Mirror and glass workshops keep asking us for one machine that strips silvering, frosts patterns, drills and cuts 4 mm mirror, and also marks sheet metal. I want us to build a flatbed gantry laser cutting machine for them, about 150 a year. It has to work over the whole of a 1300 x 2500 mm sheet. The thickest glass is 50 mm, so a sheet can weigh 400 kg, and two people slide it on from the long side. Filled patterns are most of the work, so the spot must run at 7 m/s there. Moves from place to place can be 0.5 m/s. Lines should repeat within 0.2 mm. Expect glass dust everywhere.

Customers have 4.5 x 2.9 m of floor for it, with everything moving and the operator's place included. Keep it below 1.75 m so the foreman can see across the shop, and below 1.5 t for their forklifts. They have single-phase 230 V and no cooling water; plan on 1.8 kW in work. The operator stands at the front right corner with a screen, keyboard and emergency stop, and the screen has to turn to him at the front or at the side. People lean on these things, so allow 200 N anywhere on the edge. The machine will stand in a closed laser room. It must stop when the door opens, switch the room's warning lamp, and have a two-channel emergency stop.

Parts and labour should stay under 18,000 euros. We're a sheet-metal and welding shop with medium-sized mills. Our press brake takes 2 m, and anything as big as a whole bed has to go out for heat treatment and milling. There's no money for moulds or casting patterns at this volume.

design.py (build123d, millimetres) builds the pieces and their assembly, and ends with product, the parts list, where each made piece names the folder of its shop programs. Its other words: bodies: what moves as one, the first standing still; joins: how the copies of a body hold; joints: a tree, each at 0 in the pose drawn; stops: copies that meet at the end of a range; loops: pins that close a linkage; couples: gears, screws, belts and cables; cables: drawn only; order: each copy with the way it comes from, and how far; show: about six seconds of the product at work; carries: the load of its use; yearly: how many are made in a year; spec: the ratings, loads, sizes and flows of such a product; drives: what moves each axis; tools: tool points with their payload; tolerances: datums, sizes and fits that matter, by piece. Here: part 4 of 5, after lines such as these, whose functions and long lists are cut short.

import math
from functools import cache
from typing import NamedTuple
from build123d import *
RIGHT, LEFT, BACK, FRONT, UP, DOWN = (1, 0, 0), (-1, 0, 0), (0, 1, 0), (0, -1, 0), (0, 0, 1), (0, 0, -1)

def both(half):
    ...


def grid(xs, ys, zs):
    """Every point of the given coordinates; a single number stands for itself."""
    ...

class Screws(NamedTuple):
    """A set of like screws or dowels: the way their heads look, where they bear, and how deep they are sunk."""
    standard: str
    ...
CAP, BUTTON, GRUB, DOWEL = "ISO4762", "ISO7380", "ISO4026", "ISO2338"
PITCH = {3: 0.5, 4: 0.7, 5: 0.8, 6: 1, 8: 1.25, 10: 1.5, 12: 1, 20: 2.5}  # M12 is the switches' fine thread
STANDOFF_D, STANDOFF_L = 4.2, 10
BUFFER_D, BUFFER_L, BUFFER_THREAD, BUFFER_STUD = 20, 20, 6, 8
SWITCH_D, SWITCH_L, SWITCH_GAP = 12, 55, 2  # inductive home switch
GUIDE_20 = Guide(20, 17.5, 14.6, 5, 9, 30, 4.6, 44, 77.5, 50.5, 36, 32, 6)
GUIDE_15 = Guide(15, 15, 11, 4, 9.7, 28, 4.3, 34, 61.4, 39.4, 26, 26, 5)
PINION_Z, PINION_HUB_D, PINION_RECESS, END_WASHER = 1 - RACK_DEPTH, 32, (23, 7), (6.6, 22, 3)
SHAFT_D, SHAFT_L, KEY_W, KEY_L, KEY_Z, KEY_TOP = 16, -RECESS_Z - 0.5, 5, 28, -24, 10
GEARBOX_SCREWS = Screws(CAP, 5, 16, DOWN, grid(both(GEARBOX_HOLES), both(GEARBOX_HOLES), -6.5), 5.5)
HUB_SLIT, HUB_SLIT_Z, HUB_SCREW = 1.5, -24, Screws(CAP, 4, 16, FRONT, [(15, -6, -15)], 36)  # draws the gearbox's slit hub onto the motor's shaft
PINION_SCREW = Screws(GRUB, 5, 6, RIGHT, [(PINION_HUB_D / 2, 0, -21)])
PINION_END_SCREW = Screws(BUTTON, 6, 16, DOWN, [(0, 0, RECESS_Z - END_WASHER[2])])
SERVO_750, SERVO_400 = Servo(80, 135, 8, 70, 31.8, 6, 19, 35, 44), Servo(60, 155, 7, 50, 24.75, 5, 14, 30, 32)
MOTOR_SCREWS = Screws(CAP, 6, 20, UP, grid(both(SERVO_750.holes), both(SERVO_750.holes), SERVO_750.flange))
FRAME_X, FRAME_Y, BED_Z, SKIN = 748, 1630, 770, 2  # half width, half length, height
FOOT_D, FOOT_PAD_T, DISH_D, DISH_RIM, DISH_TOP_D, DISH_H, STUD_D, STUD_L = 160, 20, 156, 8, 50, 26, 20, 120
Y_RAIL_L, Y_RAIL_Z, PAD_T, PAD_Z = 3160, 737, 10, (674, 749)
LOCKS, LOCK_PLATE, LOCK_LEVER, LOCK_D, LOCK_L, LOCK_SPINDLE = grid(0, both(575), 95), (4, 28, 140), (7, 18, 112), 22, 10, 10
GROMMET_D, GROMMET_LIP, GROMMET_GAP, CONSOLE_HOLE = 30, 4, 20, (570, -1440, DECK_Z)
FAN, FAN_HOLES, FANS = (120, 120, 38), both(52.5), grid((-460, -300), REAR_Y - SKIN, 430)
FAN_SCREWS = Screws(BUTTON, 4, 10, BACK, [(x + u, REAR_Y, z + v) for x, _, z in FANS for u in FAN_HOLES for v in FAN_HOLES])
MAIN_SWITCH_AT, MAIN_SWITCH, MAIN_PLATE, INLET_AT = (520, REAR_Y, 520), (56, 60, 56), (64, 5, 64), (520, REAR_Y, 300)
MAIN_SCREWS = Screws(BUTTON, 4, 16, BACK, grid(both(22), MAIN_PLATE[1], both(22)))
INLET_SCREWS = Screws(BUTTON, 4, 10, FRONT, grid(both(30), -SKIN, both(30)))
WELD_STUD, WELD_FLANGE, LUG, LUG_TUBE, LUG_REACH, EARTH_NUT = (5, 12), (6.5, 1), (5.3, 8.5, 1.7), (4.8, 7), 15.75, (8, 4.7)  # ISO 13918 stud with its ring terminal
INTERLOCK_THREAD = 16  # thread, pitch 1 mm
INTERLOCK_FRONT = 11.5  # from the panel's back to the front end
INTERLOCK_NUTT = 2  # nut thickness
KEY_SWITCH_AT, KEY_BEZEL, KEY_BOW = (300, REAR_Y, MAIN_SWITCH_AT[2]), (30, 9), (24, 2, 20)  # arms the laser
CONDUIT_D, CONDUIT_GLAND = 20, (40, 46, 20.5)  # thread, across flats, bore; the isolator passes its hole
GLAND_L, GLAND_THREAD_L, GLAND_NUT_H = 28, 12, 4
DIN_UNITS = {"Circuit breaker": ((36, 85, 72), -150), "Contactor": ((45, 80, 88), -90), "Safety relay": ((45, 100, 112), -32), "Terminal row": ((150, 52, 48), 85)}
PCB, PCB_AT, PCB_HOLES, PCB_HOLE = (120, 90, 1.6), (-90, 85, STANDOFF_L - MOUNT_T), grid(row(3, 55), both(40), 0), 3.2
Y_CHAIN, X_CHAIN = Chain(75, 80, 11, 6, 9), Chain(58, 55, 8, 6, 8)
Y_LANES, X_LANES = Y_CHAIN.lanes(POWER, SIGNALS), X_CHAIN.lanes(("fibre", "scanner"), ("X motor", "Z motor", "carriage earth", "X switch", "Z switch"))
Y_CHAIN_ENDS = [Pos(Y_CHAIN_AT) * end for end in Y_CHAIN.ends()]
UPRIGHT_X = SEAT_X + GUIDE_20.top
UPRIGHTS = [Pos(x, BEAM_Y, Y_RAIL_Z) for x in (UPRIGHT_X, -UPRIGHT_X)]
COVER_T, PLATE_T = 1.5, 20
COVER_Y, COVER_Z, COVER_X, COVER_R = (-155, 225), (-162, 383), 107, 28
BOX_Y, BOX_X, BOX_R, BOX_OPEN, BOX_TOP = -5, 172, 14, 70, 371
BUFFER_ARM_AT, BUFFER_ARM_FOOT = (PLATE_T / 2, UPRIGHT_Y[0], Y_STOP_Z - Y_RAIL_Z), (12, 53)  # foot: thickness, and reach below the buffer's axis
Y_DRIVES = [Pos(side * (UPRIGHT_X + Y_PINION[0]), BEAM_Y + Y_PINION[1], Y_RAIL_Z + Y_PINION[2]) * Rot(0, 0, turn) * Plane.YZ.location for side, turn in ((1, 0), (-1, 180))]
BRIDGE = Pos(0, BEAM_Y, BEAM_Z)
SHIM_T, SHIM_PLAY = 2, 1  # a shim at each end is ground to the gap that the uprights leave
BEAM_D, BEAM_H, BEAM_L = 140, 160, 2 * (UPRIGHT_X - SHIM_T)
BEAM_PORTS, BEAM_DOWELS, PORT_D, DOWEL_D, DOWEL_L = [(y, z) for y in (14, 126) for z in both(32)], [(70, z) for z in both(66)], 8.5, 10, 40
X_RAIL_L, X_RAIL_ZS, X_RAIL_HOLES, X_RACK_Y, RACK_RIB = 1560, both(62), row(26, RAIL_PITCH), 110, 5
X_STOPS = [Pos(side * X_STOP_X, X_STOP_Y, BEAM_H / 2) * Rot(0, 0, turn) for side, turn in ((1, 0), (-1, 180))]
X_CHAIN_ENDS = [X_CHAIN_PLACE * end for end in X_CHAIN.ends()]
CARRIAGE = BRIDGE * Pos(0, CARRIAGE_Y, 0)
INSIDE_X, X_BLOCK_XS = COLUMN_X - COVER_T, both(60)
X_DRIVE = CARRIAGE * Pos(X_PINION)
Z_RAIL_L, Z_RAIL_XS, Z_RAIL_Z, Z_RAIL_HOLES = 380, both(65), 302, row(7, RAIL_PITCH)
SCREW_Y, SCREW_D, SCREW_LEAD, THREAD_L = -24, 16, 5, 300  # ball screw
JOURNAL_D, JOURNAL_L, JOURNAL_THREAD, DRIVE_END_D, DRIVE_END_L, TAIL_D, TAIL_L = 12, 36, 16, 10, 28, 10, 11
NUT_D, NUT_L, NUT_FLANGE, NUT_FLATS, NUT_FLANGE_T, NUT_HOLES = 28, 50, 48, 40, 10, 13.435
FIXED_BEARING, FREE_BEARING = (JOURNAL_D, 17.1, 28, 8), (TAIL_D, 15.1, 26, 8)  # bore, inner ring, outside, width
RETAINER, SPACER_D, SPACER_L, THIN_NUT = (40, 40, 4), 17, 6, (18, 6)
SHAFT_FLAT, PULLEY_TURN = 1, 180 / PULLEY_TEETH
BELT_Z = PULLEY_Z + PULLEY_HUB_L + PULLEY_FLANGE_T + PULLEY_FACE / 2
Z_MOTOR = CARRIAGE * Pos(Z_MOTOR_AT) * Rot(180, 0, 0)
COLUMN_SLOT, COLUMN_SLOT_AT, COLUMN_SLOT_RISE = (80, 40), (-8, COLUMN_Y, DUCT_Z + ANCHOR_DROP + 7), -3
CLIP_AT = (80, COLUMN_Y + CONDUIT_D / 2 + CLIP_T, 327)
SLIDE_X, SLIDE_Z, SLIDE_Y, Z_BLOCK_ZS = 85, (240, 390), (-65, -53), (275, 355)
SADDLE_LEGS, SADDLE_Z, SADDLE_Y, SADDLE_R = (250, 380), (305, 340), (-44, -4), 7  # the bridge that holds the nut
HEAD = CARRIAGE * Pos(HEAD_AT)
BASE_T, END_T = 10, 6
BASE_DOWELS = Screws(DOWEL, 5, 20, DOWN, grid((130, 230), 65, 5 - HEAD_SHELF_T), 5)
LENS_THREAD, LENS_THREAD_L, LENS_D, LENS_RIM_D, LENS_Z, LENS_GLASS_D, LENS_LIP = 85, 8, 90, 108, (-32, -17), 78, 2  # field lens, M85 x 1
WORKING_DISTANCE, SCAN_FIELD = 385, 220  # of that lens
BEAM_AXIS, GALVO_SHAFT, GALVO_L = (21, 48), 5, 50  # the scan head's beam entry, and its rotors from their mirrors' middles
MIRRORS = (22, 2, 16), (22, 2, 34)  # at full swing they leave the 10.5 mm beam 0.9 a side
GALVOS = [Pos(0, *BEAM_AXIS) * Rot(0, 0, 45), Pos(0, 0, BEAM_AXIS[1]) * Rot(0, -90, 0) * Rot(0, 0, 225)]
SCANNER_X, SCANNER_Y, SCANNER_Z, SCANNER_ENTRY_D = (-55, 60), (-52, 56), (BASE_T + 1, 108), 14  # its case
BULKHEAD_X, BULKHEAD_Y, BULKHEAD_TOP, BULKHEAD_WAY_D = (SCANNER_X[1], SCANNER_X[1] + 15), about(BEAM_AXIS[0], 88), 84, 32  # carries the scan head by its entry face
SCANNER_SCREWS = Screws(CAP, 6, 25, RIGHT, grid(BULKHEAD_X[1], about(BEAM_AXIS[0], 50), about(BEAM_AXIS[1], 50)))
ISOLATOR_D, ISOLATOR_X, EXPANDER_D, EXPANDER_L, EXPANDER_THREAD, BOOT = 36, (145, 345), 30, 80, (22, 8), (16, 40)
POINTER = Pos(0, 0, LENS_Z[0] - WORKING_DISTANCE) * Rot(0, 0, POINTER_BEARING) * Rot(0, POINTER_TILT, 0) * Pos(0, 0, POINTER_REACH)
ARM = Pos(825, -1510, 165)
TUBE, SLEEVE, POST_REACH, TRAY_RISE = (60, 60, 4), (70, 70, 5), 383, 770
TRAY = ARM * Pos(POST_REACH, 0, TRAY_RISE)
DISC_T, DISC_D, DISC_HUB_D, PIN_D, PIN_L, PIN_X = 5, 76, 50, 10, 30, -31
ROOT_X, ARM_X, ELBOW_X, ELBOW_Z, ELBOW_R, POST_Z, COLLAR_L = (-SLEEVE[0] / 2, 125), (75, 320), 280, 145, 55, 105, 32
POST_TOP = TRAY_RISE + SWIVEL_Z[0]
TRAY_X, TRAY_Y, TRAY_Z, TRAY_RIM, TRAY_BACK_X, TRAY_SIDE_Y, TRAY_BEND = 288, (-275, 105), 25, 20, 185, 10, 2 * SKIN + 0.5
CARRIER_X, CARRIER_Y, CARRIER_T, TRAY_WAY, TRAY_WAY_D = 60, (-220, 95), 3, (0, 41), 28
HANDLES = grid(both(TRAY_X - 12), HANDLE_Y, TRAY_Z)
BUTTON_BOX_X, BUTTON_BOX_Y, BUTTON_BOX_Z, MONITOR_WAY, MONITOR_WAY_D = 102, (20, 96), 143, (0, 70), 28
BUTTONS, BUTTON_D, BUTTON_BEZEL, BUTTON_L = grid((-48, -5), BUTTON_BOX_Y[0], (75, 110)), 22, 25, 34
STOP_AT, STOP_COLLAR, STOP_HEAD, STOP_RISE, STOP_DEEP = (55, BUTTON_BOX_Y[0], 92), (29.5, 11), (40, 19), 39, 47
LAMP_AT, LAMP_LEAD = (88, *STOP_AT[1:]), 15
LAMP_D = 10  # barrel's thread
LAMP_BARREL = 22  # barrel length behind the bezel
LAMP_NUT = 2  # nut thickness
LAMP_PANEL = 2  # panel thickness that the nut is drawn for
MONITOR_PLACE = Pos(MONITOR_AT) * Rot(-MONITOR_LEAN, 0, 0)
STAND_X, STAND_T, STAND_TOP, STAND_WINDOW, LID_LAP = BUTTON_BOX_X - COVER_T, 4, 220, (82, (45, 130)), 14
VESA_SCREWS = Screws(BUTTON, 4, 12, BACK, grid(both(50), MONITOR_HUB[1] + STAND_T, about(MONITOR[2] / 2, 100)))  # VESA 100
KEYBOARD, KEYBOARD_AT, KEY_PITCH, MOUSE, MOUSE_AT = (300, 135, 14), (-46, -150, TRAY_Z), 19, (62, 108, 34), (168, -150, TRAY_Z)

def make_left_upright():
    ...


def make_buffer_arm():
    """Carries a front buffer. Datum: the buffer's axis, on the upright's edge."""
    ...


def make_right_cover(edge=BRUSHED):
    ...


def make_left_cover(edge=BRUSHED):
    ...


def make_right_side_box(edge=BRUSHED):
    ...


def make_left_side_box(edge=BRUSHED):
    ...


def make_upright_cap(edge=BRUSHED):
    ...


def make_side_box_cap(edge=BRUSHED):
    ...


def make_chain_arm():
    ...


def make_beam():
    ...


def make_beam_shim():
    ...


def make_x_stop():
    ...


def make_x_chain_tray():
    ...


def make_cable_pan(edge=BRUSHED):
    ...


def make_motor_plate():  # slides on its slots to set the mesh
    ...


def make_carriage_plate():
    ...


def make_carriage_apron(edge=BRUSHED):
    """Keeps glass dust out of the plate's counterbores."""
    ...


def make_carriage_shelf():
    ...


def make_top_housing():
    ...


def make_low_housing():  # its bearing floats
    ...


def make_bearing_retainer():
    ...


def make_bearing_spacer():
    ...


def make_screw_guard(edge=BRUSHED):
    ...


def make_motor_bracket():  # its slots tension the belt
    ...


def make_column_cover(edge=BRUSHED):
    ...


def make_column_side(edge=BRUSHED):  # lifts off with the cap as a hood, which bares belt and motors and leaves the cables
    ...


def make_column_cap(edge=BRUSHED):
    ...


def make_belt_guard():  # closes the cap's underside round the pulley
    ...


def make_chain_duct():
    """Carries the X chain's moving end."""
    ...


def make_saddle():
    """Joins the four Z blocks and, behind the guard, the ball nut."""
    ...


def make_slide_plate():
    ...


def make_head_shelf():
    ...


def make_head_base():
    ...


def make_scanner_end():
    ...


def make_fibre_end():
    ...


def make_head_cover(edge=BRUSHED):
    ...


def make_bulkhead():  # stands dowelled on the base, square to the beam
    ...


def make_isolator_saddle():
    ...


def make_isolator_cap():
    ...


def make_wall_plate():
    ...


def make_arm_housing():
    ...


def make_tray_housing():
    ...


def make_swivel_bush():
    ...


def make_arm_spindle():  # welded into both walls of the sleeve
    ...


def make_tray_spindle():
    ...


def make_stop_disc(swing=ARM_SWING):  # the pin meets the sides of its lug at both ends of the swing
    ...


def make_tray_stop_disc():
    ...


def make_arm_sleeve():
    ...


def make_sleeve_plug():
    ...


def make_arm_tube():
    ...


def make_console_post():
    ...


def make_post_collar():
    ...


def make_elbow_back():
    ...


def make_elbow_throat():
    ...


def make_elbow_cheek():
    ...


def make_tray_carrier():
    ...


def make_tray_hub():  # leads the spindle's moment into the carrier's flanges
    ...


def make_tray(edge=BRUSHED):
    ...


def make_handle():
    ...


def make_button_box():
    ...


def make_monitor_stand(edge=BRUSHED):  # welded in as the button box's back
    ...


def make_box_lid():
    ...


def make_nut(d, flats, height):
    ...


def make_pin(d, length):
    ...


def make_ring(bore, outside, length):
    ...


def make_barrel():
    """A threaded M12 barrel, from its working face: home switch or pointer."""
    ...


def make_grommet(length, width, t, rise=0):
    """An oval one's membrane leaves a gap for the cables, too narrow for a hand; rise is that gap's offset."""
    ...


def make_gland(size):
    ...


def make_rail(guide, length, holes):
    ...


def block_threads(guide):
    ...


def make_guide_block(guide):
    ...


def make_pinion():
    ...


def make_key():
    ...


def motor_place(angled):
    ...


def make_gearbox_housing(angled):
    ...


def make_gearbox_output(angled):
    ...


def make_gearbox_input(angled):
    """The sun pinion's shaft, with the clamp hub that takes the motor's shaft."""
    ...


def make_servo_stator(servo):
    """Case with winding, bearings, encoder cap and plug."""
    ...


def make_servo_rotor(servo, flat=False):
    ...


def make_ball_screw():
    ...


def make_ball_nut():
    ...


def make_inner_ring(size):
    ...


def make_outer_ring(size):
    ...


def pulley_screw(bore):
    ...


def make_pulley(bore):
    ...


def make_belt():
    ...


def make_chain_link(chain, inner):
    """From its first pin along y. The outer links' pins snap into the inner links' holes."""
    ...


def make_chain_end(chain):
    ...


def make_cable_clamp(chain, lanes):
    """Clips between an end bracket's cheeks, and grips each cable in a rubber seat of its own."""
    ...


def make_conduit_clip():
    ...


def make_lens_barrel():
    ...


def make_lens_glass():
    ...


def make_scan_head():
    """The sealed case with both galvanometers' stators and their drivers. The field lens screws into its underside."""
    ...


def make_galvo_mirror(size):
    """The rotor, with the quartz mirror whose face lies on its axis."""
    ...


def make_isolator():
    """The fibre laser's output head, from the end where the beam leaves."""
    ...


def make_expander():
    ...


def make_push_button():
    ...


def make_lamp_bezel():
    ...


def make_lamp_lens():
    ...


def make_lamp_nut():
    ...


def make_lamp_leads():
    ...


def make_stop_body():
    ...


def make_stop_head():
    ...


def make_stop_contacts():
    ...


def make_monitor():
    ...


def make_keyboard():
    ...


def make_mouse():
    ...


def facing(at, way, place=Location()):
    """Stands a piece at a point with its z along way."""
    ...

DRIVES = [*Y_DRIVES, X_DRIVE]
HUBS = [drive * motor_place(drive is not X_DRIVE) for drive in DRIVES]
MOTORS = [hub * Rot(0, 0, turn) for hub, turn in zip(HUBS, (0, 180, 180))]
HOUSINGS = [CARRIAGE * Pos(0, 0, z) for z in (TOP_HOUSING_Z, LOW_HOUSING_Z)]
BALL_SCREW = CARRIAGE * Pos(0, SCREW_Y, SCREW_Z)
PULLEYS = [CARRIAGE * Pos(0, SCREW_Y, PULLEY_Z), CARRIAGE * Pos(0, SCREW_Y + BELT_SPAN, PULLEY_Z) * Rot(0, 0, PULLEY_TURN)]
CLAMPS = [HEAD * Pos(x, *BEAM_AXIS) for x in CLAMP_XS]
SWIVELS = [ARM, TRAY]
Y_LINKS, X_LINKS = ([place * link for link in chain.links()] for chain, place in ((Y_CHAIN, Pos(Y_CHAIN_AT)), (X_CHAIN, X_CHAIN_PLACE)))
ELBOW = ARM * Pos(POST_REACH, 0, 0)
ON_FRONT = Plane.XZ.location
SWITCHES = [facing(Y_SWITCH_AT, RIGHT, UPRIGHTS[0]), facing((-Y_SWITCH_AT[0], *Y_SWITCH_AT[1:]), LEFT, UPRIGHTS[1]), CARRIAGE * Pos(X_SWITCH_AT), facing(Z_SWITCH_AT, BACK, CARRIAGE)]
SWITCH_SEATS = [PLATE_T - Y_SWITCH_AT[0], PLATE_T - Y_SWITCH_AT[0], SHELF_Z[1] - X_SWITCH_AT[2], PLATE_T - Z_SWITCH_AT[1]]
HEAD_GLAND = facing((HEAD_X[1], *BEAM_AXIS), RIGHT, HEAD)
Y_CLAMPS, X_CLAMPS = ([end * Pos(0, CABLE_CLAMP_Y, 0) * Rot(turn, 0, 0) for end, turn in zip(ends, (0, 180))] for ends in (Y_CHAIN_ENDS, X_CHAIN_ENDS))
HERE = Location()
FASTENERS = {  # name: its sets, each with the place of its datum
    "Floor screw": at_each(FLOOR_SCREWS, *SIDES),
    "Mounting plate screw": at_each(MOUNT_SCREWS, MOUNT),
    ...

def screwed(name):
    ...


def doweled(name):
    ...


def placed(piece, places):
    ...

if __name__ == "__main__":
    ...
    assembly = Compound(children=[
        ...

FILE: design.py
        UPRIGHTS[1] * make_left_upright(),  # Left upright-1
        *placed(make_buffer_arm(), [upright * Pos(side * BUFFER_ARM_AT[0], *BUFFER_ARM_AT[1:]) for side, upright in zip((1, -1), UPRIGHTS)]),  # Buffer arm
        UPRIGHTS[0] * make_right_cover(),  # Right upright cover-1
        UPRIGHTS[1] * make_left_cover(),  # Left upright cover-1
        UPRIGHTS[0] * make_right_side_box(),  # Right side box-1
        UPRIGHTS[1] * make_left_side_box(),  # Left side box-1
        *placed(make_upright_cap(), [upright * Pos(0, 0, COVER_Z[1] - COVER_T / 2) * Rot(0, turn, 0) for upright, turn in zip(UPRIGHTS, (0, 180))]),  # Upright cap
        *placed(make_side_box_cap(), [upright * Pos(0, 0, BOX_TOP - COVER_T / 2) * Rot(0, turn, 0) for upright, turn in zip(UPRIGHTS, (0, 180))]),  # Side box cap
        UPRIGHTS[0] * make_chain_arm(),  # Chain arm-1
        BRIDGE * make_beam(),  # Beam-1
        *placed(make_beam_shim(), [BRIDGE * Pos(x, 0, 0) for x in both((BEAM_L + SHIM_T) / 2)]),  # Beam shim
        *placed(make_pin(DOWEL_D, DOWEL_L), [facing((side * (UPRIGHT_X + PLATE_T), y, z), way, BRIDGE) for side, way in ((1, LEFT), (-1, RIGHT)) for y, z in BEAM_DOWELS]),  # Beam dowel
        *placed(make_rail(GUIDE_20, X_RAIL_L, X_RAIL_HOLES), [BRIDGE * Pos(0, 0, z) * ON_FRONT for z in X_RAIL_ZS]),  # X rail
        *placed(make_x_stop(), [BRIDGE * stop for stop in X_STOPS]),  # X stop
        BRIDGE * make_x_chain_tray(),  # X chain tray-1
        BRIDGE * make_cable_pan(),  # Cable pan-1
        *placed(make_chain_end(X_CHAIN), X_CHAIN_ENDS),  # X chain end
        *placed(make_cable_clamp(X_CHAIN, X_LANES), X_CLAMPS),  # X cable clamp
        *placed(make_chain_link(X_CHAIN, True), X_LINKS[::2]),  # X chain inner link
        *placed(make_chain_link(X_CHAIN, False), X_LINKS[1::2]),  # X chain outer link
        *placed(make_motor_plate(), DRIVES),  # Motor plate
        *placed(make_gearbox_housing(True), Y_DRIVES),  # Y gearbox housing
        *placed(make_gearbox_output(True), Y_DRIVES),  # Y gearbox output
        *placed(make_gearbox_input(True), HUBS[:2]),  # Y gearbox input
        X_DRIVE * make_gearbox_housing(False),  # X gearbox housing-1
        X_DRIVE * make_gearbox_output(False),  # X gearbox output-1
        HUBS[2] * make_gearbox_input(False),  # X gearbox input-1
        *placed(make_key(), DRIVES),  # Pinion key
        *placed(make_pinion(), DRIVES),  # Pinion
        *placed(make_ring(*END_WASHER), [drive * Pos(PINION_END_SCREW.points[0]) for drive in DRIVES]),  # Pinion washer
        *placed(make_servo_stator(SERVO_750), MOTORS),  # Servo stator
        *placed(make_servo_rotor(SERVO_750), MOTORS),  # Servo rotor
        *placed(make_barrel(), SWITCHES),  # Home switch
        *placed(make_nut(SWITCH_D, *THIN_NUT), [switch * Pos(0, 0, seat) for switch, seat in zip(SWITCHES, SWITCH_SEATS)]),  # Home switch nut

        *placed(make_guide_block(GUIDE_20), [BRIDGE * Pos(at) * ON_FRONT for at in grid(X_BLOCK_XS, 0, X_RAIL_ZS)]),  # X block
        CARRIAGE * make_carriage_plate(),  # Carriage plate-1
        CARRIAGE * make_carriage_apron(),  # Carriage apron-1
        CARRIAGE * make_carriage_shelf(),  # Carriage shelf-1
        *placed(make_rail(GUIDE_15, Z_RAIL_L, Z_RAIL_HOLES), [CARRIAGE * Pos(x, 0, Z_RAIL_Z) * ON_FRONT * Rot(0, 0, 90) for x in Z_RAIL_XS]),  # Z rail
        HOUSINGS[0] * make_top_housing(),  # Top bearing housing-1
        HOUSINGS[1] * make_low_housing(),  # Low bearing housing-1
        *placed(make_inner_ring(FIXED_BEARING), [BALL_SCREW * Pos(0, 0, z) for z in (0, FIXED_BEARING[3])]),  # Fixed bearing inner ring
        *placed(make_outer_ring(FIXED_BEARING), [BALL_SCREW * Pos(0, 0, z) for z in (0, FIXED_BEARING[3])]),  # Fixed bearing outer ring
        BALL_SCREW * Pos(0, 0, -THREAD_L - FREE_BEARING[3]) * make_inner_ring(FREE_BEARING),  # Free bearing inner ring-1
        BALL_SCREW * Pos(0, 0, -THREAD_L - FREE_BEARING[3]) * make_outer_ring(FREE_BEARING),  # Free bearing outer ring-1
        BALL_SCREW * Pos(0, 0, 2 * FIXED_BEARING[3]) * make_bearing_retainer(),  # Bearing retainer-1
        BALL_SCREW * Pos(0, 0, 2 * FIXED_BEARING[3]) * make_bearing_spacer(),  # Bearing spacer-1
        BALL_SCREW * Pos(0, 0, 2 * FIXED_BEARING[3] + SPACER_L) * make_nut(JOURNAL_D, *THIN_NUT),  # Bearing lock nut-1
        BALL_SCREW * make_ball_screw(),  # Ball screw-1
        PULLEYS[0] * make_pulley(DRIVE_END_D),  # Screw pulley-1
        PULLEYS[1] * make_pulley(SERVO_400.shaft_d),  # Motor pulley-1
        CARRIAGE * Pos(0, SCREW_Y, BELT_Z) * make_belt(),  # Toothed belt-1
        CARRIAGE * make_motor_bracket(),  # Z motor bracket-1
        Z_MOTOR * make_servo_stator(SERVO_400),  # Z servo stator-1
        Z_MOTOR * Rot(0, 0, -PULLEY_TURN) * make_servo_rotor(SERVO_400, flat=True),  # Z servo rotor-1
        CARRIAGE * make_screw_guard(),  # Ball screw guard-1
        CARRIAGE * make_column_cover(),  # Column cover-1
        CARRIAGE * make_column_side(),  # Column side-1
        CARRIAGE * make_column_cap(),  # Column cap-1
        CARRIAGE * make_belt_guard(),  # Belt guard-1
        CARRIAGE * make_chain_duct(),  # Chain duct-1
        CARRIAGE * Pos(COLUMN_SLOT_AT) * ON_FRONT * make_grommet(*COLUMN_SLOT, COVER_T, COLUMN_SLOT_RISE),  # Column grommet-1

        CARRIAGE * Pos(CLIP_AT) * make_conduit_clip(),  # Conduit clip-1

        *placed(make_guide_block(GUIDE_15), [CARRIAGE * Pos(at) * ON_FRONT * Rot(0, 0, 90) for at in grid(Z_RAIL_XS, 0, Z_BLOCK_ZS)]),  # Z block
        CARRIAGE * Pos(0, SCREW_Y, SADDLE_Z[0]) * make_ball_nut(),  # Ball nut-1
        CARRIAGE * make_saddle(),  # Z saddle-1
        CARRIAGE * make_slide_plate(),  # Slide plate-1
        HEAD * make_head_shelf(),  # Head shelf-1
        HEAD * make_head_base(),  # Head base-1
        HEAD * make_scanner_end(),  # Scanner end plate-1
        HEAD * make_fibre_end(),  # Fibre end plate-1
        HEAD * make_head_cover(),  # Head cover-1
        HEAD_GLAND * make_gland(CONDUIT_GLAND),  # Conduit gland-1
        HEAD_GLAND * Pos(0, 0, -END_T - GLAND_NUT_H) * make_nut(*CONDUIT_GLAND[:2], GLAND_NUT_H),  # Conduit gland nut-1
        HEAD * make_lens_barrel(),  # Field lens barrel-1
        HEAD * make_lens_glass(),  # Field lens glass-1
        HEAD * make_bulkhead(),  # Head bulkhead-1
        HEAD * make_scan_head(),  # Scan head-1
        HEAD * GALVOS[0] * make_galvo_mirror(MIRRORS[0]),  # First scan mirror-1
        HEAD * GALVOS[1] * make_galvo_mirror(MIRRORS[1]),  # Second scan mirror-1
        *placed(make_isolator_saddle(), CLAMPS),  # Isolator saddle
        *placed(make_isolator_cap(), CLAMPS),  # Isolator cap
        facing((ISOLATOR_X[0], *BEAM_AXIS), RIGHT, HEAD) * make_isolator(),  # Laser isolator-1
        facing((ISOLATOR_X[0], *BEAM_AXIS), RIGHT, HEAD) * make_expander(),  # Beam expander-1
        HEAD * POINTER * make_barrel(),  # Red pointer-1

        ARM * make_wall_plate(),  # Wall plate-1
        ARM * make_arm_housing(),  # Arm swivel housing-1
        TRAY * make_tray_housing(),  # Tray swivel housing-1
        *placed(make_swivel_bush(), SWIVELS),  # Swivel bush
        *placed(make_pin(PIN_D, PIN_L), [swivel * Pos(PIN_X, 0, -1 - PIN_L) for swivel in SWIVELS]),  # Stop pin
        ARM * make_arm_spindle(),  # Arm spindle-1
        TRAY * make_tray_spindle(),  # Tray spindle-1
        ARM * make_stop_disc(),  # Stop disc-1
        TRAY * make_tray_stop_disc(),  # Tray stop disc-1
        ARM * Pos(0, 0, SLEEVE[1] / 2) * make_arm_sleeve(),  # Arm sleeve-1
        ARM * Pos(ROOT_X[0], 0, SLEEVE[1] / 2) * Rot(0, 0, 90) * make_sleeve_plug(),  # Sleeve plug-1
        ARM * Pos(sum(ARM_X) / 2, 0, SLEEVE[1] / 2) * make_arm_tube(),  # Arm tube-1
        ELBOW * make_elbow_back(),  # Elbow back-1
        ELBOW * make_elbow_throat(),  # Elbow throat-1
        *placed(make_elbow_cheek(), [ELBOW * Pos(0, y, 0) for y in both((SLEEVE[0] - SLEEVE[2]) / 2)]),  # Elbow cheek
        ELBOW * Pos(0, 0, (POST_Z + POST_TOP) / 2) * make_console_post(),  # Console post-1
        ELBOW * Pos(0, 0, POST_TOP - COLLAR_L / 2) * make_post_collar(),  # Post collar-1
        TRAY * make_tray_carrier(),  # Tray carrier-1
        TRAY * make_tray_hub(),  # Tray hub-1
        TRAY * make_tray(),  # Keyboard tray-1
        *placed(make_handle(), [TRAY * Pos(at) for at in HANDLES]),  # Tray handle
        TRAY * make_button_box(),  # Button box-1
        TRAY * Pos(*TRAY_WAY, TRAY_Z) * Rot(180, 0, 0) * make_grommet(TRAY_WAY_D, TRAY_WAY_D, SKIN),  # Tray grommet-1
        TRAY * Pos(*MONITOR_WAY, BUTTON_BOX_Z - COVER_T) * make_grommet(MONITOR_WAY_D, MONITOR_WAY_D, COVER_T),  # Monitor grommet-1
        *placed(make_push_button(), [facing(at, FRONT, TRAY) for at in BUTTONS]),  # Push button
        *placed(make_nut(BUTTON_D, BUTTON_D + 4, 3), [facing(at, FRONT, TRAY) * Pos(0, 0, -COVER_T - 3) for at in (*BUTTONS, STOP_AT)] + [facing(KEY_SWITCH_AT, BACK) * Pos(0, 0, -SKIN - 3)]),  # Button nut
        facing(LAMP_AT, FRONT, TRAY) * make_lamp_bezel(),  # Emission lamp bezel-1
        facing(LAMP_AT, FRONT, TRAY) * make_lamp_lens(),  # Emission lamp lens-1
        facing(LAMP_AT, FRONT, TRAY) * make_lamp_leads(),  # Emission lamp leads-1
        facing(LAMP_AT, FRONT, TRAY) * Pos(0, 0, LAMP_PANEL - COVER_T) * make_lamp_nut(),  # Emission lamp nut-1
        facing(STOP_AT, FRONT, TRAY) * make_stop_body(),  # Emergency stop body-1
        facing(STOP_AT, FRONT, TRAY) * make_stop_head(),  # Emergency stop head-1
        facing(STOP_AT, FRONT, TRAY) * make_stop_contacts(),  # Emergency stop contacts-1
        TRAY * make_monitor_stand(),  # Monitor stand-1
        TRAY * make_box_lid(),  # Button box lid-1
        TRAY * MONITOR_PLACE * make_monitor(),  # Monitor-1
        TRAY * Pos(KEYBOARD_AT) * make_keyboard(),  # Keyboard-1
        TRAY * Pos(MOUSE_AT) * make_mouse(),  # Mouse-1

        *screwed("Floor screw"),  # Floor screw
        *screwed("Mounting plate screw"),  # Mounting plate screw
        *screwed("Unit screw"),  # Unit screw
        *screwed("Earth screw"),  # Earth screw
        *screwed("Inlet screw"),  # Inlet screw
        *screwed("Board screw"),  # Board screw
        *screwed("Source screw"),  # Source screw
        *screwed("Bonding screw, thread lock"),  # Bonding screw, thread lock
        *screwed("Side panel screw"),  # Side panel screw
        *screwed("End panel screw"),  # End panel screw
        *screwed("Fan screw"),  # Fan screw
        *screwed("Main switch screw"),  # Main switch screw
        *screwed("Chain tray screw, thread lock"),  # Chain tray screw, thread lock
        *screwed("Chain screw, thread lock"),  # Chain screw, thread lock
        *screwed("Table screw"),  # Table screw
        *screwed("Y rail screw"),  # Y rail screw
        *screwed("Rack screw"),  # Rack screw
        *screwed("Y stop screw"),  # Y stop screw
        *screwed("Flag screw"),  # Flag screw
        *screwed("Guide block screw"),  # Guide block screw
        *screwed("Beam screw"),  # Beam screw
        *screwed("Buffer arm screw"),  # Buffer arm screw
        *screwed("Cover screw, thread lock"),  # Cover screw, thread lock
        *screwed("Chain arm screw, thread lock"),  # Chain arm screw, thread lock
        *screwed("X rail screw"),  # X rail screw
        *screwed("X stop screw"),  # X stop screw
        *screwed("Gearbox screw"),  # Gearbox screw
        *screwed("Motor plate screw"),  # Motor plate screw
        *screwed("Motor screw"),  # Motor screw
        *screwed("Hub screw"),  # Hub screw
        *screwed("Pinion set screw"),  # Pinion set screw
        *screwed("Pinion end screw, thread lock"),  # Pinion end screw, thread lock
        *screwed("Jack screw"),  # Jack screw
        *screwed("Shelf screw"),  # Shelf screw
        *screwed("Apron screw, thread lock"),  # Apron screw, thread lock
        *screwed("Z rail screw"),  # Z rail screw
        *screwed("Housing screw"),  # Housing screw
        *screwed("Retainer screw"),  # Retainer screw
        *screwed("Guard screw, thread lock"),  # Guard screw, thread lock
        *screwed("Pulley set screw"),  # Pulley set screw
        *screwed("Z motor screw"),  # Z motor screw
        *screwed("Bracket screw"),  # Bracket screw
        *screwed("Column screw, thread lock"),  # Column screw, thread lock
        *screwed("Duct screw, thread lock"),  # Duct screw, thread lock
        *screwed("Clip screw, thread lock"),  # Clip screw, thread lock
        *screwed("Slide screw"),  # Slide screw
        *screwed("Ball nut screw"),  # Ball nut screw
        *screwed("Head shelf screw"),  # Head shelf screw
        *screwed("Head base screw"),  # Head base screw
        *screwed("End plate screw"),  # End plate screw
        *screwed("Scanner screw"),  # Scanner screw
        *screwed("Bulkhead screw"),  # Bulkhead screw
        *doweled("Locating dowel"),  # Locating dowel
        *screwed("Head screw, thread lock"),  # Head screw, thread lock
        *screwed("Head lid screw, thread lock"),  # Head lid screw, thread lock
        *screwed("Pointer set screw"),  # Pointer set screw
        *screwed("Isolator cap screw"),  # Isolator cap screw
        *screwed("Isolator saddle screw"),  # Isolator saddle screw
        *screwed("Wall plate screw"),  # Wall plate screw
        *screwed("Friction screw"),  # Friction screw
        *screwed("Handle screw, thread lock"),  # Handle screw, thread lock
        *screwed("Box lid screw"),  # Box lid screw
        *screwed("Monitor screw"),  # Monitor screw
    ])


# ---- The product
def copies(name, *numbers):
    return [f"{name}-{k}" for k in numbers or [1]]


def every(name, count):
    return copies(name, *range(1, count + 1))


def one(*names):
    return [f"{name}-1" for name in names]


def sets(name, *which):
    """The copies of some of a fastener's sets, or of all."""
    owners = [k for k, (screws, _) in enumerate(FASTENERS[name]) for _ in screws.points]
    return [f"{name}-{n}" for n, k in enumerate(owners, 1) if k in which or not which]


def put(names, way=UP, travel=150):
    return {"put": names, "from": list(way), "travel": travel}


def drive_in(name, *which):
    """A step for each of a fastener's sets."""
    return [put(sets(name, k), [round(v, 6) for v in Plane(screws.seats(place)[0]).z_dir], screws.length + screws.sink + 8)
            for k, (screws, place) in enumerate(FASTENERS[name]) if k in which or not which]


def group(name, steps, way=UP, travel=150):
    return [{"group": name, "steps": steps}, put([f"@{name}"], way, travel)]


def point(place, at=(0, 0, 0)):
    return [round(v, 3) for v in (place * Pos(at)).position]


def made(material, finish, *names):
    return {name: {"folder": name.lower().replace(" ", "_"), "material": material, "finish": finish} for name in names}


def bought(what, material, finish, grams, *threads):
    return {"bought": what, "material": material, "finish": finish, "grams": grams, **({"threads": [t for some in threads for t in some]} if threads else {})}


def thread(male, d, pitch, start, end):
    return [{"male": male, "d": d, "pitch": pitch, "from": list(start), "to": list(end)}]


def threads(screws, length, place=HERE, start=0):
    return [t for seat in screws.seats(place) for t in thread(False, screws.d, PITCH[screws.d], point(seat, (0, 0, -start)), point(seat, (0, 0, -length)))]


def along_z(male, d, pitch, start, end):
    return thread(male, d, pitch, (0, 0, start), (0, 0, end))


WHITE, BLUE, NAVY, BLACK, GREY = "#e4e4e7 paint", "#2d3272 paint", "#171a33 paint", "#151517 paint", "#b4b5b9 paint"
STEEL, SHEET, ALUMINIUM = "mild steel S235", "steel DC01", "aluminium 6061-T6"
Y_GUIDE, X_GUIDE, Z_GUIDE = (f"profile rail and carriage {size}, standard, {length} long, {load} kN" for size, length, load in ((20, Y_RAIL_L, 17.8), (20, X_RAIL_L, 17.8), (15, Z_RAIL_L, 11.4)))
RACK_SET = "helical rack and pinion set, module 1.5, 20 teeth, hardened and ground"
ANGLE_GEARBOX, GEARBOX = (f"{kind} planetary gearbox 70, 10:1, 40 N m, 5 arcmin" for kind in ("right-angle", "in-line"))
SERVO = "AC servo motor 80, 750 W, 2.39 N m, 3000 rpm, 230 V, with 23 bit absolute encoder"
Z_SERVO = "AC servo motor 60, 400 W, 1.27 N m, 3000 rpm, 230 V, D shaft, with 23 bit absolute encoder and 24 V brake 1.3 N m"
SCREW_SET = "ball screw SFU1605 with flanged nut, lead 5, thread 300 long, ends machined to order, 13.5 kN"
GALVO = "sealed two-axis scan head, 12 mm aperture, 1064 nm, calibrated: galvanometer motors 0.02 N m with position encoders and drivers, 15 V 3 A, XY2-100"
LASER, LENS = "pulsed fibre laser 100 W, 1064 nm, 48 V 450 W, air-cooled, with red pilot, 8 m armoured fibre and isolator", f"F-theta field lens 330 mm, 1064 nm, field {SCAN_FIELD}, M85 x 1"
LOCK, STOP = "quarter-turn lever lock 140 x 28, keyed, with ramped cam", "emergency stop button 22 mm, 40 mm head, twist release, 2 NC"
INTERLOCK = "GX aviation connector, 16 mm panel socket, 6 pins, 125 V, 5 A"
LAMP = "panel indicator lamp 10 mm, LED, 24 V DC, red"
MAIN = "main isolator switch 32 A, 3-pole, lockable, front plate 64 x 64"


def gearbox_pieces(axis, what, angled, grams):
    return {f"{axis} gearbox housing": bought(what, "aluminium", "#2a2a2c paint", grams, threads(GEARBOX_SCREWS, 19, start=6.5), threads(MOTOR_SCREWS, 23, motor_place(angled), SERVO_750.flange)),
            f"{axis} gearbox output": bought(what, "steel", "ground steel", 450, threads(PINION_END_SCREW, 19, start=-SHAFT_L - PINION_END_SCREW.points[0][2])),
            f"{axis} gearbox input": bought(what, "steel", "ground steel", 180, threads(HUB_SCREW, 21, start=7))}


PIECES = {
    **made(STEEL, BLUE, "Console band", "Console nut bar", "Side band", "Band tie", "Front band", "Band corner", "Band plug"),
    **made(STEEL, NAVY, "Leg", "Foot plate"),
    **made(STEEL, BLACK, "Post", "Side beam", "Beam plug", "Cross beam", "Joist", "Rib", "Table strip", "End strip", "Rail pad", "Mirrored rail pad"),
    **made(STEEL, "brass", "Foot dish"),  # the finish is yellow zinc
    **made("rubber NBR", "black rubber", "Foot pad"),
    **made("PVC", "black plastic", "Table board"),
    **made("felt", "black felt", "Table facing"),
    **made(SHEET, WHITE, "Front panel", "Front cap", "Rear panel", "Side panel", "Tray panel", "Hatch panel", "Hatch rebate", "Hatch", "Cable pan", "Chain arm", "Chain duct",
           "Right upright cover", "Left upright cover", "Upright cap", "Column cover", "Column side", "Column cap", "Belt guard", "Tray carrier", "Keyboard tray", "Button box", "Button box lid"),
    **made(SHEET, GREY, "Right side box", "Left side box", "Ball screw guard"),
    **made(STEEL, WHITE, "Hatch stiffener", "Wall plate", "Arm swivel housing", "Tray swivel housing", "Arm spindle", "Tray spindle", "Tray hub", "Monitor stand", "Stop disc", "Arm sleeve", "Sleeve plug", "Arm tube", "Elbow back", "Elbow throat",
           "Elbow cheek", "Console post", "Post collar"),
    **made("galvanised steel DX51D", "zinc steel", "Front floor", "Rear floor", "Mounting plate"),
    **made("aluminium 6063-T6", "grey anodised aluminium", "Beam"),
    **made(ALUMINIUM, WHITE, "Right upright", "Left upright", "Scanner end plate", "Fibre end plate", "Tray handle"),
    **made(ALUMINIUM, "aluminium", "Buffer arm", "X stop", "Motor plate", "Carriage plate", "Carriage shelf", "Top bearing housing", "Low bearing housing", "Z motor bracket", "Head base", "Isolator saddle", "Isolator cap"),
    **made(ALUMINIUM, "black anodised aluminium", "Z saddle", "Slide plate", "Head shelf", "Head bulkhead"),
    **made("aluminium 6063-T6", WHITE, "Y chain tray", "X chain tray"),
    **made("aluminium 5052-H32", WHITE, "Head cover", "Y tray end"),
    **made("aluminium 5052-H32", "aluminium", "Carriage apron"),
    **made(STEEL, "zinc steel", "Bearing retainer", "Y stop"),
    **made("steel C45", "blackened steel", "Bearing spacer"),
    **made("phosphor bronze", "bronze", "Swivel bush"),
    **made("FR4", "green", "Interface board"),
    **made(STEEL, WHITE, "Hatch lip", "Tray stop disc"),
    **made(SHEET, GREY, "Side box cap"),
    **made(SHEET, "blackened steel", "Beam shim"),
    **{name: {"bought": "{} M{}x{}".format(*some[0][0][:3])} for name, some in FASTENERS.items()},
    "Foot stud": {"bought": f"ROD M{STUD_D}x{STUD_L}"},
    "Foot nut": {"bought": f"ISO4032 M{STUD_D}"},
    "Home switch nut": {"bought": "ISO4035 M12x1"},
    "Bearing lock nut": {"bought": "ISO4035 M12x1"},
    "Beam dowel": {"bought": f"ISO2338 {DOWEL_D}x{DOWEL_L}"},
    "Locating dowel": {"bought": "{} {}x{}".format(*BASE_DOWELS[:3])},
    "Pinion washer": bought("hardened shaft end washer for M6, 22 x 6.6 x 3", "steel", "black steel", 8),
    "Stop pin": bought(f"hardened dowel pin {PIN_D} m6 x {PIN_L}, steel, ISO 8734", "hardened steel, 60 HRC", "ground steel", 18.5),
    "Clinch nut": {"bought": "CLINCH M5"},
    "Chain clinch nut": {"bought": "CLINCH M4"},
    "Standoff": {"bought": f"STANDOFF M3x{STANDOFF_L}"},
    "Table sleeve": bought("flanged steel compression limiter for M6, 9 x 9, flange 18 x 2", "steel", "zinc steel", 6),
    "Pinion key": bought("parallel key DIN6885 A 5 x 5 x 28, steel C45", "steel", "bright steel", 5),
    "Glass sheet": {**bought("mirror glass 1000 x 1000 x 4, back up", "glass", "#222224 paint", 10000), "prop": True},
    "Y rail": bought(Y_GUIDE, "bearing steel", "ground steel", 6980),
    "X rail": bought(X_GUIDE, "bearing steel", "ground steel", 3450),
    "Z rail": bought(Z_GUIDE, "bearing steel", "ground steel", 550),
    **{name: bought(what, "bearing steel", "grey steel", grams, threads(block_threads(guide), guide.deep))
       for name, what, guide, grams in (("Y block", Y_GUIDE, GUIDE_20, 300), ("X block", X_GUIDE, GUIDE_20, 300), ("Z block", Z_GUIDE, GUIDE_15, 180))},
    "Rack": bought(RACK_SET, "steel", "ground steel", 3800),
    "Pinion": bought(RACK_SET, "steel", "ground steel", 160, threads(PINION_SCREW, PINION_HUB_D / 2 - KEY_TOP)),
    **gearbox_pieces("Y", ANGLE_GEARBOX, True, 2100),
    **gearbox_pieces("X", GEARBOX, False, 1200),
    "Servo stator": bought(SERVO, "aluminium", "#1d1d1f paint", 2000),
    "Servo rotor": bought(SERVO, "steel", "ground steel", 800),
    "Z servo stator": bought(Z_SERVO, "aluminium", "#1d1d1f paint", 1400),
    "Z servo rotor": bought(Z_SERVO, "steel", "ground steel", 400),
    "Ball screw": bought(SCREW_SET, "bearing steel", "bright steel", 490, along_z(True, SCREW_D, SCREW_LEAD, -THREAD_L, 0), along_z(True, JOURNAL_D, 1, JOURNAL_L - JOURNAL_THREAD, JOURNAL_L)),
    "Ball nut": bought(SCREW_SET, "bearing steel", "grey steel", 220, along_z(False, SCREW_D, SCREW_LEAD, -NUT_FLANGE_T, NUT_L - NUT_FLANGE_T)),
    "Fixed bearing inner ring": bought("angular contact ball bearing 7001, 12 x 28 x 8", "bearing steel", "ground steel", 7),
    "Fixed bearing outer ring": bought("angular contact ball bearing 7001, 12 x 28 x 8", "bearing steel", "ground steel", 15),
    "Free bearing inner ring": {"bought": "BEARING 6000"},
    "Free bearing outer ring": {"bought": "BEARING 6000"},
    **{name: bought(f"timing pulley HTD 5M, 20 teeth, 15 mm belt, bore {bore}", "aluminium", "aluminium", 40, threads(pulley_screw(bore), 6 - SHAFT_FLAT))
       for name, bore in (("Screw pulley", DRIVE_END_D), ("Motor pulley", SERVO_400.shaft_d))},
    "Toothed belt": {**bought("timing belt HTD 5M, 15 wide, endless, 255 long, 51 teeth", "rubber", "black rubber", 14), "flexible": True},
    "Rubber buffer": bought("rubber buffer 20 x 20, M6 stud cut to 8", "rubber", "black rubber", 14, along_z(True, BUFFER_THREAD, 1, -BUFFER_STUD, 0)),
    "Home switch": bought("inductive home and limit switch M12, range 4 mm, 24 V, NPN", "brass", "nickel", 25, along_z(True, SWITCH_D, 1, 0, SWITCH_L - 8)),
    "Red pointer": bought("red focus pointer laser M12, 650 nm, 15 V 0.3 W", "brass", "black plastic", 20, along_z(True, SWITCH_D, 1, 0, SWITCH_L - 8)),
    **{f"{axis} chain {part}": bought(what, "PA6-GF30", "black plastic", grams) for part in ("end", "inner link", "outer link")
       for axis, what, grams in (("Y", "energy chain 29 x 63, pitch 80, R150, opening crossbars, two tiers", 60), ("X", "energy chain 29 x 46, pitch 55, R100, opening crossbars, two tiers", 35))},
    **{f"{axis} cable clamp": bought(f"clip-in strain relief clamp with rubber seats for an energy chain, {width} wide", "PA6", "black plastic", 8) for axis, width in (("Y", 63), ("X", 46))},
    "Panel grommet": bought("slit oval rubber grommet 88 x 40", "rubber", "black rubber", 15),
    "Column grommet": bought("slit oval rubber grommet 80 x 40", "rubber", "black rubber", 13),
    **{f"{name} grommet": bought(f"slit rubber grommet for a {d} mm hole", "rubber", "black rubber", 3) for name, d in (("Floor", GROMMET_D), ("Tray", TRAY_WAY_D), ("Monitor", MONITOR_WAY_D))},
    "Conduit clip": bought("moulded nylon clip for 20 mm corrugated conduit, 12 wide, with a tab for M5", "PA6", "black plastic", 3),
    "Conduit gland": bought("divisible cable gland M40 x 1.5", "PA6", "black plastic", 45, along_z(True, CONDUIT_GLAND[0], 1.5, -GLAND_THREAD_L, 0)),
    "Conduit gland nut": bought("lock nut M40 x 1.5", "PA6", "black plastic", 6, along_z(False, CONDUIT_GLAND[0], 1.5, 0, GLAND_NUT_H)),
    "Mains inlet socket": bought("panel inlet socket IEC 60309, 230 V 32 A, two poles and earth", "PA6", "blue plastic", 170, threads(INLET_SCREWS, 12, start=SKIN)),
    "Interlock socket shell": bought(INTERLOCK, "zinc alloy, nickel plated", "nickel", 9.6, along_z(True, INTERLOCK_THREAD, 1, 0, INTERLOCK_FRONT)),
    "Interlock socket insert": bought(INTERLOCK, "phenolic", "black plastic", 1.2),
    "Interlock socket pins": bought(INTERLOCK, "brass, silver plated", "brass", 1.02),
    "Interlock socket nut": bought(INTERLOCK, "brass, nickel plated", "nickel", 1.4, along_z(False, INTERLOCK_THREAD, 1, SKIN, SKIN + INTERLOCK_NUTT)),
    "Earth stud": bought("weld stud M5 x 12, ISO 13918 PT, steel 4.8, copper plated", STEEL, "copper plated steel", 1.6, along_z(True, WELD_STUD[0], PITCH[WELD_STUD[0]], 2, WELD_STUD[1])),
    "Earth lug": bought("bare ring terminal 4 mm2, M5", "copper", "tin", 2),
    "Earth washer": {"bought": "ISO7089 M5"},
    "Earth nut": {"bought": "ISO4032 M5"},
    "Lock body": bought(LOCK, "zinc", "#8d8e91 paint", 90, thread(True, LOCK_D, 1.5, (0, 0, 0), (-LOCK_L, 0, 0))),
    "Lock nut": bought(LOCK, "steel", "zinc steel", 7, along_z(False, LOCK_D, 1.5, 0, 4)),
    "Lock lever": bought(LOCK, "zinc", "#55565a paint", 80),
    "Lock cam": bought(LOCK, "steel", "zinc steel", 35),
    "Servo drive": bought("AC servo drive 230 V, 5.5 A rated, 17 A peak, with safe torque off and dynamic brake", "PC-ABS", "dark grey plastic", 1300),
    "Marking controller": bought("four-axis motion and marking controller, 24 V 12 W, XY2-100", "aluminium", "blue paint", 700),
    "Line filter": bought("mains filter 250 V 20 A", "steel", "zinc steel", 350),
    "Computer": bought("fanless industrial computer 24 V 40 W", "aluminium", "#2a2a2c paint", 1800),
    "Laser supply": bought("enclosed power supply 48 V 600 W, 12.5 A", "aluminium", "aluminium", 1100),
    "Control supply": bought("enclosed power supply 24 V 150 W, 6.5 A", "aluminium", "aluminium", 480),
    "Scanner supply": bought("enclosed power supply plus and minus 15 V 90 W, 3 A", "aluminium", "aluminium", 400),
    "DIN rail": bought("DIN rail 35 x 7.5, 420 long", "steel", "zinc steel", 140),
    "Circuit breaker": bought("circuit breaker 2-pole C20, 230 V, DIN clip", "PA6", "white plastic", 230),
    "Contactor": bought("contactor 25 A with mirror contact, coil 24 V, DIN clip", "PA6", "grey plastic", 380),
    "Safety relay": bought("two-channel safety relay 24 V with monitored reset, 8 NO and 1 NC, DIN clip", "PA6", "yellow plastic", 330),
    "Terminal row": bought("terminal row 24 x 4 mm2 with earth terminals, DIN clip", "PA6", "grey plastic", 260),
    "Fan": bought("axial fan 120 x 120 x 38, 24 V 6.7 W, 185 m3/h", "aluminium", "black plastic", 300, threads(Screws(BUTTON, FAN_SCREWS.d, 12, DOWN, grid(FAN_HOLES, FAN_HOLES, 0)), 12)),
    "Main switch": bought(MAIN, "PA6", "grey plastic", 190, threads(MAIN_SCREWS, 19, start=MAIN_PLATE[1] + SKIN)),
    "Main switch knob": bought(MAIN, "PA6", "red plastic", 40),
    "Laser source": bought(LASER, "aluminium", "aluminium", 12500),
    "Laser isolator": bought(LASER, "aluminium", "black anodised aluminium", 650, along_z(False, EXPANDER_THREAD[0], 0.75, 0, EXPANDER_THREAD[1] + 2)),
    "Beam expander": bought("beam expander 1.5 x, 1064 nm, M22 x 0.75", "aluminium", "black anodised aluminium", 110, along_z(True, EXPANDER_THREAD[0], 0.75, 0, EXPANDER_THREAD[1])),
    "Field lens barrel": bought(LENS, "aluminium", "black anodised aluminium", 280, along_z(True, LENS_THREAD, 1, SCANNER_Z[0], SCANNER_Z[0] + LENS_THREAD_L)),
    "Field lens glass": bought(LENS, "glass", "clear", 330),
    "Scan head": bought(GALVO, "aluminium", "black anodised aluminium", 1900, threads(SCANNER_SCREWS, 28, start=BULKHEAD_X[1] - BULKHEAD_X[0]),
                        along_z(False, LENS_THREAD, 1, SCANNER_Z[0], SCANNER_Z[0] + LENS_THREAD_L + 2)),
    "First scan mirror": bought(GALVO, "glass", "chrome", 8),
    "Second scan mirror": bought(GALVO, "glass", "chrome", 9),
    "Push button": bought("black flush push button for a 22 mm hole, 1 NO, 24 V 5 A", "PA6", "black plastic", 25, along_z(True, BUTTON_D, 1, -GLAND_THREAD_L, 0)),
    "Key switch": bought("key switch for a 22 mm hole, 2 positions, 2 NO, 24 V 5 A", "zinc", "nickel", 70, along_z(True, BUTTON_D, 1, -GLAND_THREAD_L, 0)),
    "Emission lamp bezel": bought(LAMP, "brass, nickel-plated", "nickel", 7.6, along_z(True, LAMP_D, 0.75, 0, 2 - LAMP_BARREL)),
    "Emission lamp lens": bought(LAMP, "pc", "red plastic", 0.12),
    "Emission lamp leads": bought(LAMP, "copper in pvc", "black plastic", 0.49),
    "Emission lamp nut": bought(LAMP, "brass, nickel-plated", "nickel", 1.2, along_z(False, LAMP_D, 0.75, -LAMP_PANEL, -LAMP_PANEL - LAMP_NUT)),
    "Button nut": bought("hex lock nut M22x1", "brass", "nickel", 5, along_z(False, BUTTON_D, 1, 0, 3)),
    "Emergency stop body": bought(STOP, "PA6", "red plastic", 14, along_z(True, BUTTON_D, 1, -GLAND_THREAD_L, 0)),
    "Emergency stop head": bought(STOP, "PA6", "red plastic", 14),
    "Emergency stop contacts": bought(STOP, "PA6", "grey plastic", 28),
    "Monitor": bought("22 inch monitor 24 V 20 W, VESA 100", "ABS", "#101012 plastic", 2900, threads(VESA_SCREWS, 14, start=STAND_T)),
    "Keyboard": bought("compact wireless keyboard", "ABS", "#101012 plastic", 420),
    "Mouse": bought("wireless mouse", "ABS", "#101012 plastic", 90)}


def pairs(kind, firsts, seconds):
    return [[a, b, kind] for a, b in zip(firsts, seconds)]


def onto(kind, firsts, *seconds):
    return [[a, b, kind] for a in firsts for b in seconds]


BANDS = one("Console band", "Side band")
LAMP_PARTS = one("Emission lamp bezel", "Emission lamp lens", "Emission lamp leads")
BEARERS = ["Cross beam-1", *copies("Joist", 1, 2, 3), "Cross beam-2", *copies("Joist", 4, 5, 6), "Cross beam-3"]
UPRIGHT_COVERS, SIDE_BOXES = one("Right upright cover", "Left upright cover"), one("Right side box", "Left side box")
NUTS_IN = {"Tray panel": every("Clinch nut", 4), "Front floor": copies("Clinch nut", *range(5, 13)), "Column cover": copies("Clinch nut", 13), "Rear floor": copies("Clinch nut", *range(14, 18)),
           **{sheet: copies("Chain clinch nut", 2 * k + 1, 2 * k + 2) for k, sheet in enumerate(("Y chain tray", "Chain arm", "X chain tray", "Chain duct"))}}
JOINS = [
    # The frame is MIG welded and stress relieved at 600 C; its pads and strips are then milled in one setting on a gantry mill, and it is painted.
    *pairs("weld", every("Foot plate", 6), every("Leg", 6)),
    *onto("weld", copies("Leg", 4, 5, 6) + copies("Post", 1, 2, 3) + one("Band corner", "Band plug", "Console nut bar"), BANDS[0]),
    *onto("weld", copies("Leg", 1, 2, 3) + copies("Post", 4, 5, 6) + ["Band corner-2", "Band plug-2"], BANDS[1]),
    *onto("weld", every("Band tie", 5) + one("Front band"), *BANDS),
    *onto("weld", every("Band corner", 2), "Front band-1"),
    *onto("weld", copies("Post", 1, 2, 3) + one("Beam plug", "Rail pad", "Mirrored rail pad"), "Side beam-1"),
    *onto("weld", copies("Post", 4, 5, 6) + ["Beam plug-2", "Rail pad-2", "Mirrored rail pad-2"], "Side beam-2"),
    *onto("weld", BEARERS, *every("Side beam", 2)),
    *pairs("weld", every("Rib", 24), BEARERS[:-1] * 3), *pairs("weld", every("Rib", 24), BEARERS[1:] * 3),
    *pairs("weld", copies("Table strip", 1, 5, 6, 10), copies("Side beam", 2, 1, 2, 1)),
    *onto("weld", copies("Table strip", 2, 3, 4), *copies("Cross beam", 2, 3)), *onto("weld", copies("Table strip", 7, 8, 9), *copies("Cross beam", 1, 2)),
    *pairs("weld", every("End strip", 8), copies("Cross beam", 1, 3) * 4),
    *pairs("glue", every("Foot pad", 6), every("Foot dish", 6)),
    *onto("glue", every("Table board", 3), "Table facing-1"), ["Glass sheet-1", "Table facing-1", "rests"],
    # Covers are TIG welded at their caps, and spot welded where they lap; the hatches' lips are stitch welded
    ["Front cap-1", "Front panel-1", "weld"], ["Y tray end-1", "Y chain tray-1", "weld"], *onto("weld", one("Column side", "Belt guard"), "Column cap-1"),
    *pairs("weld", every("Hatch rebate", 2), every("Hatch panel", 2)), *pairs("weld", every("Hatch stiffener", 4), copies("Hatch", 1, 1, 2, 2)), *pairs("weld", every("Hatch lip", 2), copies("Hatch stiffener", 1, 3)),
    *pairs("weld", every("Earth stud", 3), one("Console band", "Rear panel", "Hatch")),  # each is capped while its piece is coated
    *pairs("weld", UPRIGHT_COVERS, SIDE_BOXES), *pairs("weld", every("Upright cap", 2), UPRIGHT_COVERS), *pairs("weld", every("Side box cap", 2) * 2, UPRIGHT_COVERS + SIDE_BOXES),
    *[join for sheet, nuts in NUTS_IN.items() for join in onto("press", nuts, *one(sheet))], *onto("press", every("Standoff", len(PCB_HOLES)), "Mounting plate-1"),
    *onto("clamp", one(*DIN_UNITS), "DIN rail-1"), *[join for axis in "YX" for join in pairs("clamp", every(f"{axis} cable clamp", 2), every(f"{axis} chain end", 2))],
    ["Interlock socket insert-1", "Interlock socket shell-1", "crimp"], ["Interlock socket pins-1", "Interlock socket insert-1", "press"],
    *onto("glue", LAMP_PARTS[1:], LAMP_PARTS[0]),  # potted by its supplier
    *onto("press", every("Beam dowel", 4), "Beam-1"), *onto("press", sets("Locating dowel", 0, 1), "Carriage plate-1"),
    *onto("press", sets("Locating dowel", 2, 3), "Head shelf-1"), *onto("press", sets("Locating dowel", 4, 5, 6), "Head base-1"), *onto("press", sets("Locating dowel", 7), "Head bulkhead-1"),
    *pairs("clamp", every("Servo rotor", 3), [*every("Y gearbox input", 2), "X gearbox input-1"]),
    ["Free bearing inner ring-1", "Ball screw-1", "press"], *onto("clamp", every("Isolator cap", 2), "Laser isolator-1"),
    # The console's arm and tray are MIG welded
    ["Arm swivel housing-1", "Wall plate-1", "weld"],
    *pairs("press", every("Swivel bush", 2) + every("Stop pin", 2), one("Arm swivel housing", "Tray swivel housing") * 2),
    *onto("weld", one("Arm spindle", "Stop disc", "Sleeve plug", "Arm tube"), "Arm sleeve-1"),
    *onto("weld", one("Elbow back", "Elbow throat", "Arm tube", "Console post"), *every("Elbow cheek", 2)),
    *onto("weld", one("Console post", "Tray swivel housing"), "Post collar-1"),
    *onto("weld", ["Tray spindle-1", "Tray stop disc-1", "Tray hub-1", "Keyboard tray-1"], "Tray carrier-1"), ["Tray spindle-1", "Tray hub-1", "weld"],
    *onto("weld", one("Button box", "Monitor stand"), "Keyboard tray-1"), ["Monitor stand-1", "Button box-1", "weld"],
    *onto("rests", one("Keyboard", "Mouse"), "Keyboard tray-1")]

AXES = ("right Y", "left Y", "X")
OUTPUTS, INPUTS = ([*every(f"Y gearbox {part}", 2), f"X gearbox {part}-1"] for part in ("output", "input"))
GEARBOXES = [*every("Y gearbox housing", 2), "X gearbox housing-1"]


def drive_case(k):
    """What stands still of a rack drive and its home switch."""
    return [GEARBOXES[k], *[f"{name}-{k + 1}" for name in ("Motor plate", "Servo stator", "Home switch", "Home switch nut")], *[c for name in ("Gearbox screw", "Motor plate screw", "Motor screw") for c in sets(name, k)]]


CHAINS = {"Y": (Y_CHAIN, Y_LINKS, Y_CHAIN_ENDS, "frame", "bridge", RIGHT), "X": (X_CHAIN, X_LINKS, X_CHAIN_ENDS, "bridge", "carriage", FRONT)}


def chain_bodies(axis):
    return [f"{axis} chain {k + 1}" for k in range(len(CHAINS[axis][1]))]


def chain_copies(axis):
    return [f"{axis} chain {('inner', 'outer')[k % 2]} link-{k // 2 + 1}" for k in range(len(CHAINS[axis][1]))]


def earth_point(n):
    return [f"Earth {part}-{n}" for part in ("stud", "washer", "lug", "nut")]


def all_of(*names):
    return [c for name in names for c in sets(name)]


BODIES = {
    "frame": one("Console band"),
    "bridge": [*every("Y block", 4), *one("Right upright", "Left upright", "Chain arm", "Beam", "X chain tray", "Cable pan", "X chain end", "X cable clamp"), "Y chain end-2", "Y cable clamp-2", *NUTS_IN["Chain arm"], *NUTS_IN["X chain tray"],
               *UPRIGHT_COVERS, *SIDE_BOXES, *every("Upright cap", 2), *every("Side box cap", 2), *every("Beam dowel", 4), *every("Beam shim", 2),
               "Earth lug-4", *sets("Bonding screw, thread lock", 0), *sets("Jack screw"), *every("Buffer arm", 2), *sets("Buffer arm screw"),
               *every("X rail", 2), "Rack-5", *every("X stop", 2), *every("Rubber buffer", 6), *drive_case(0), *drive_case(1), *sets("Guide block screw", 0, 1), *sets("Rack screw", 2), *sets("Flag screw", 2),
               *sets("Chain tray screw, thread lock", 1, 2), *sets("Chain screw, thread lock", 1, 2), *all_of("Beam screw", "Cover screw, thread lock", "Chain arm screw, thread lock", "X rail screw", "X stop screw")],
    "carriage": [*every("X block", 4), *every("Z rail", 2), *every("Fixed bearing outer ring", 2), *copies("Rubber buffer", 7, 8), *drive_case(2), "Home switch-4", "Home switch nut-4", "X chain end-2", "X cable clamp-2", *NUTS_IN["Chain duct"],
                 *one("Carriage plate", "Carriage apron", "Carriage shelf", "Top bearing housing", "Low bearing housing", "Free bearing outer ring", "Bearing retainer", "Toothed belt", "Z motor bracket", "Z servo stator",
                      "Ball screw guard", "Column cover", "Column side", "Column cap", "Belt guard", "Chain duct", "Column grommet", "Conduit clip"), *sets("Guide block screw", 2), *sets("Chain screw, thread lock", 3),
                 *NUTS_IN["Column cover"], "Earth lug-5", *sets("Bonding screw, thread lock", 1), *sets("Clip screw, thread lock"), *sets("Locating dowel", 0, 1),
                 *all_of("Shelf screw", "Apron screw, thread lock", "Z rail screw", "Housing screw", "Retainer screw", "Guard screw, thread lock", "Z motor screw", "Bracket screw", "Column screw, thread lock", "Duct screw, thread lock")],
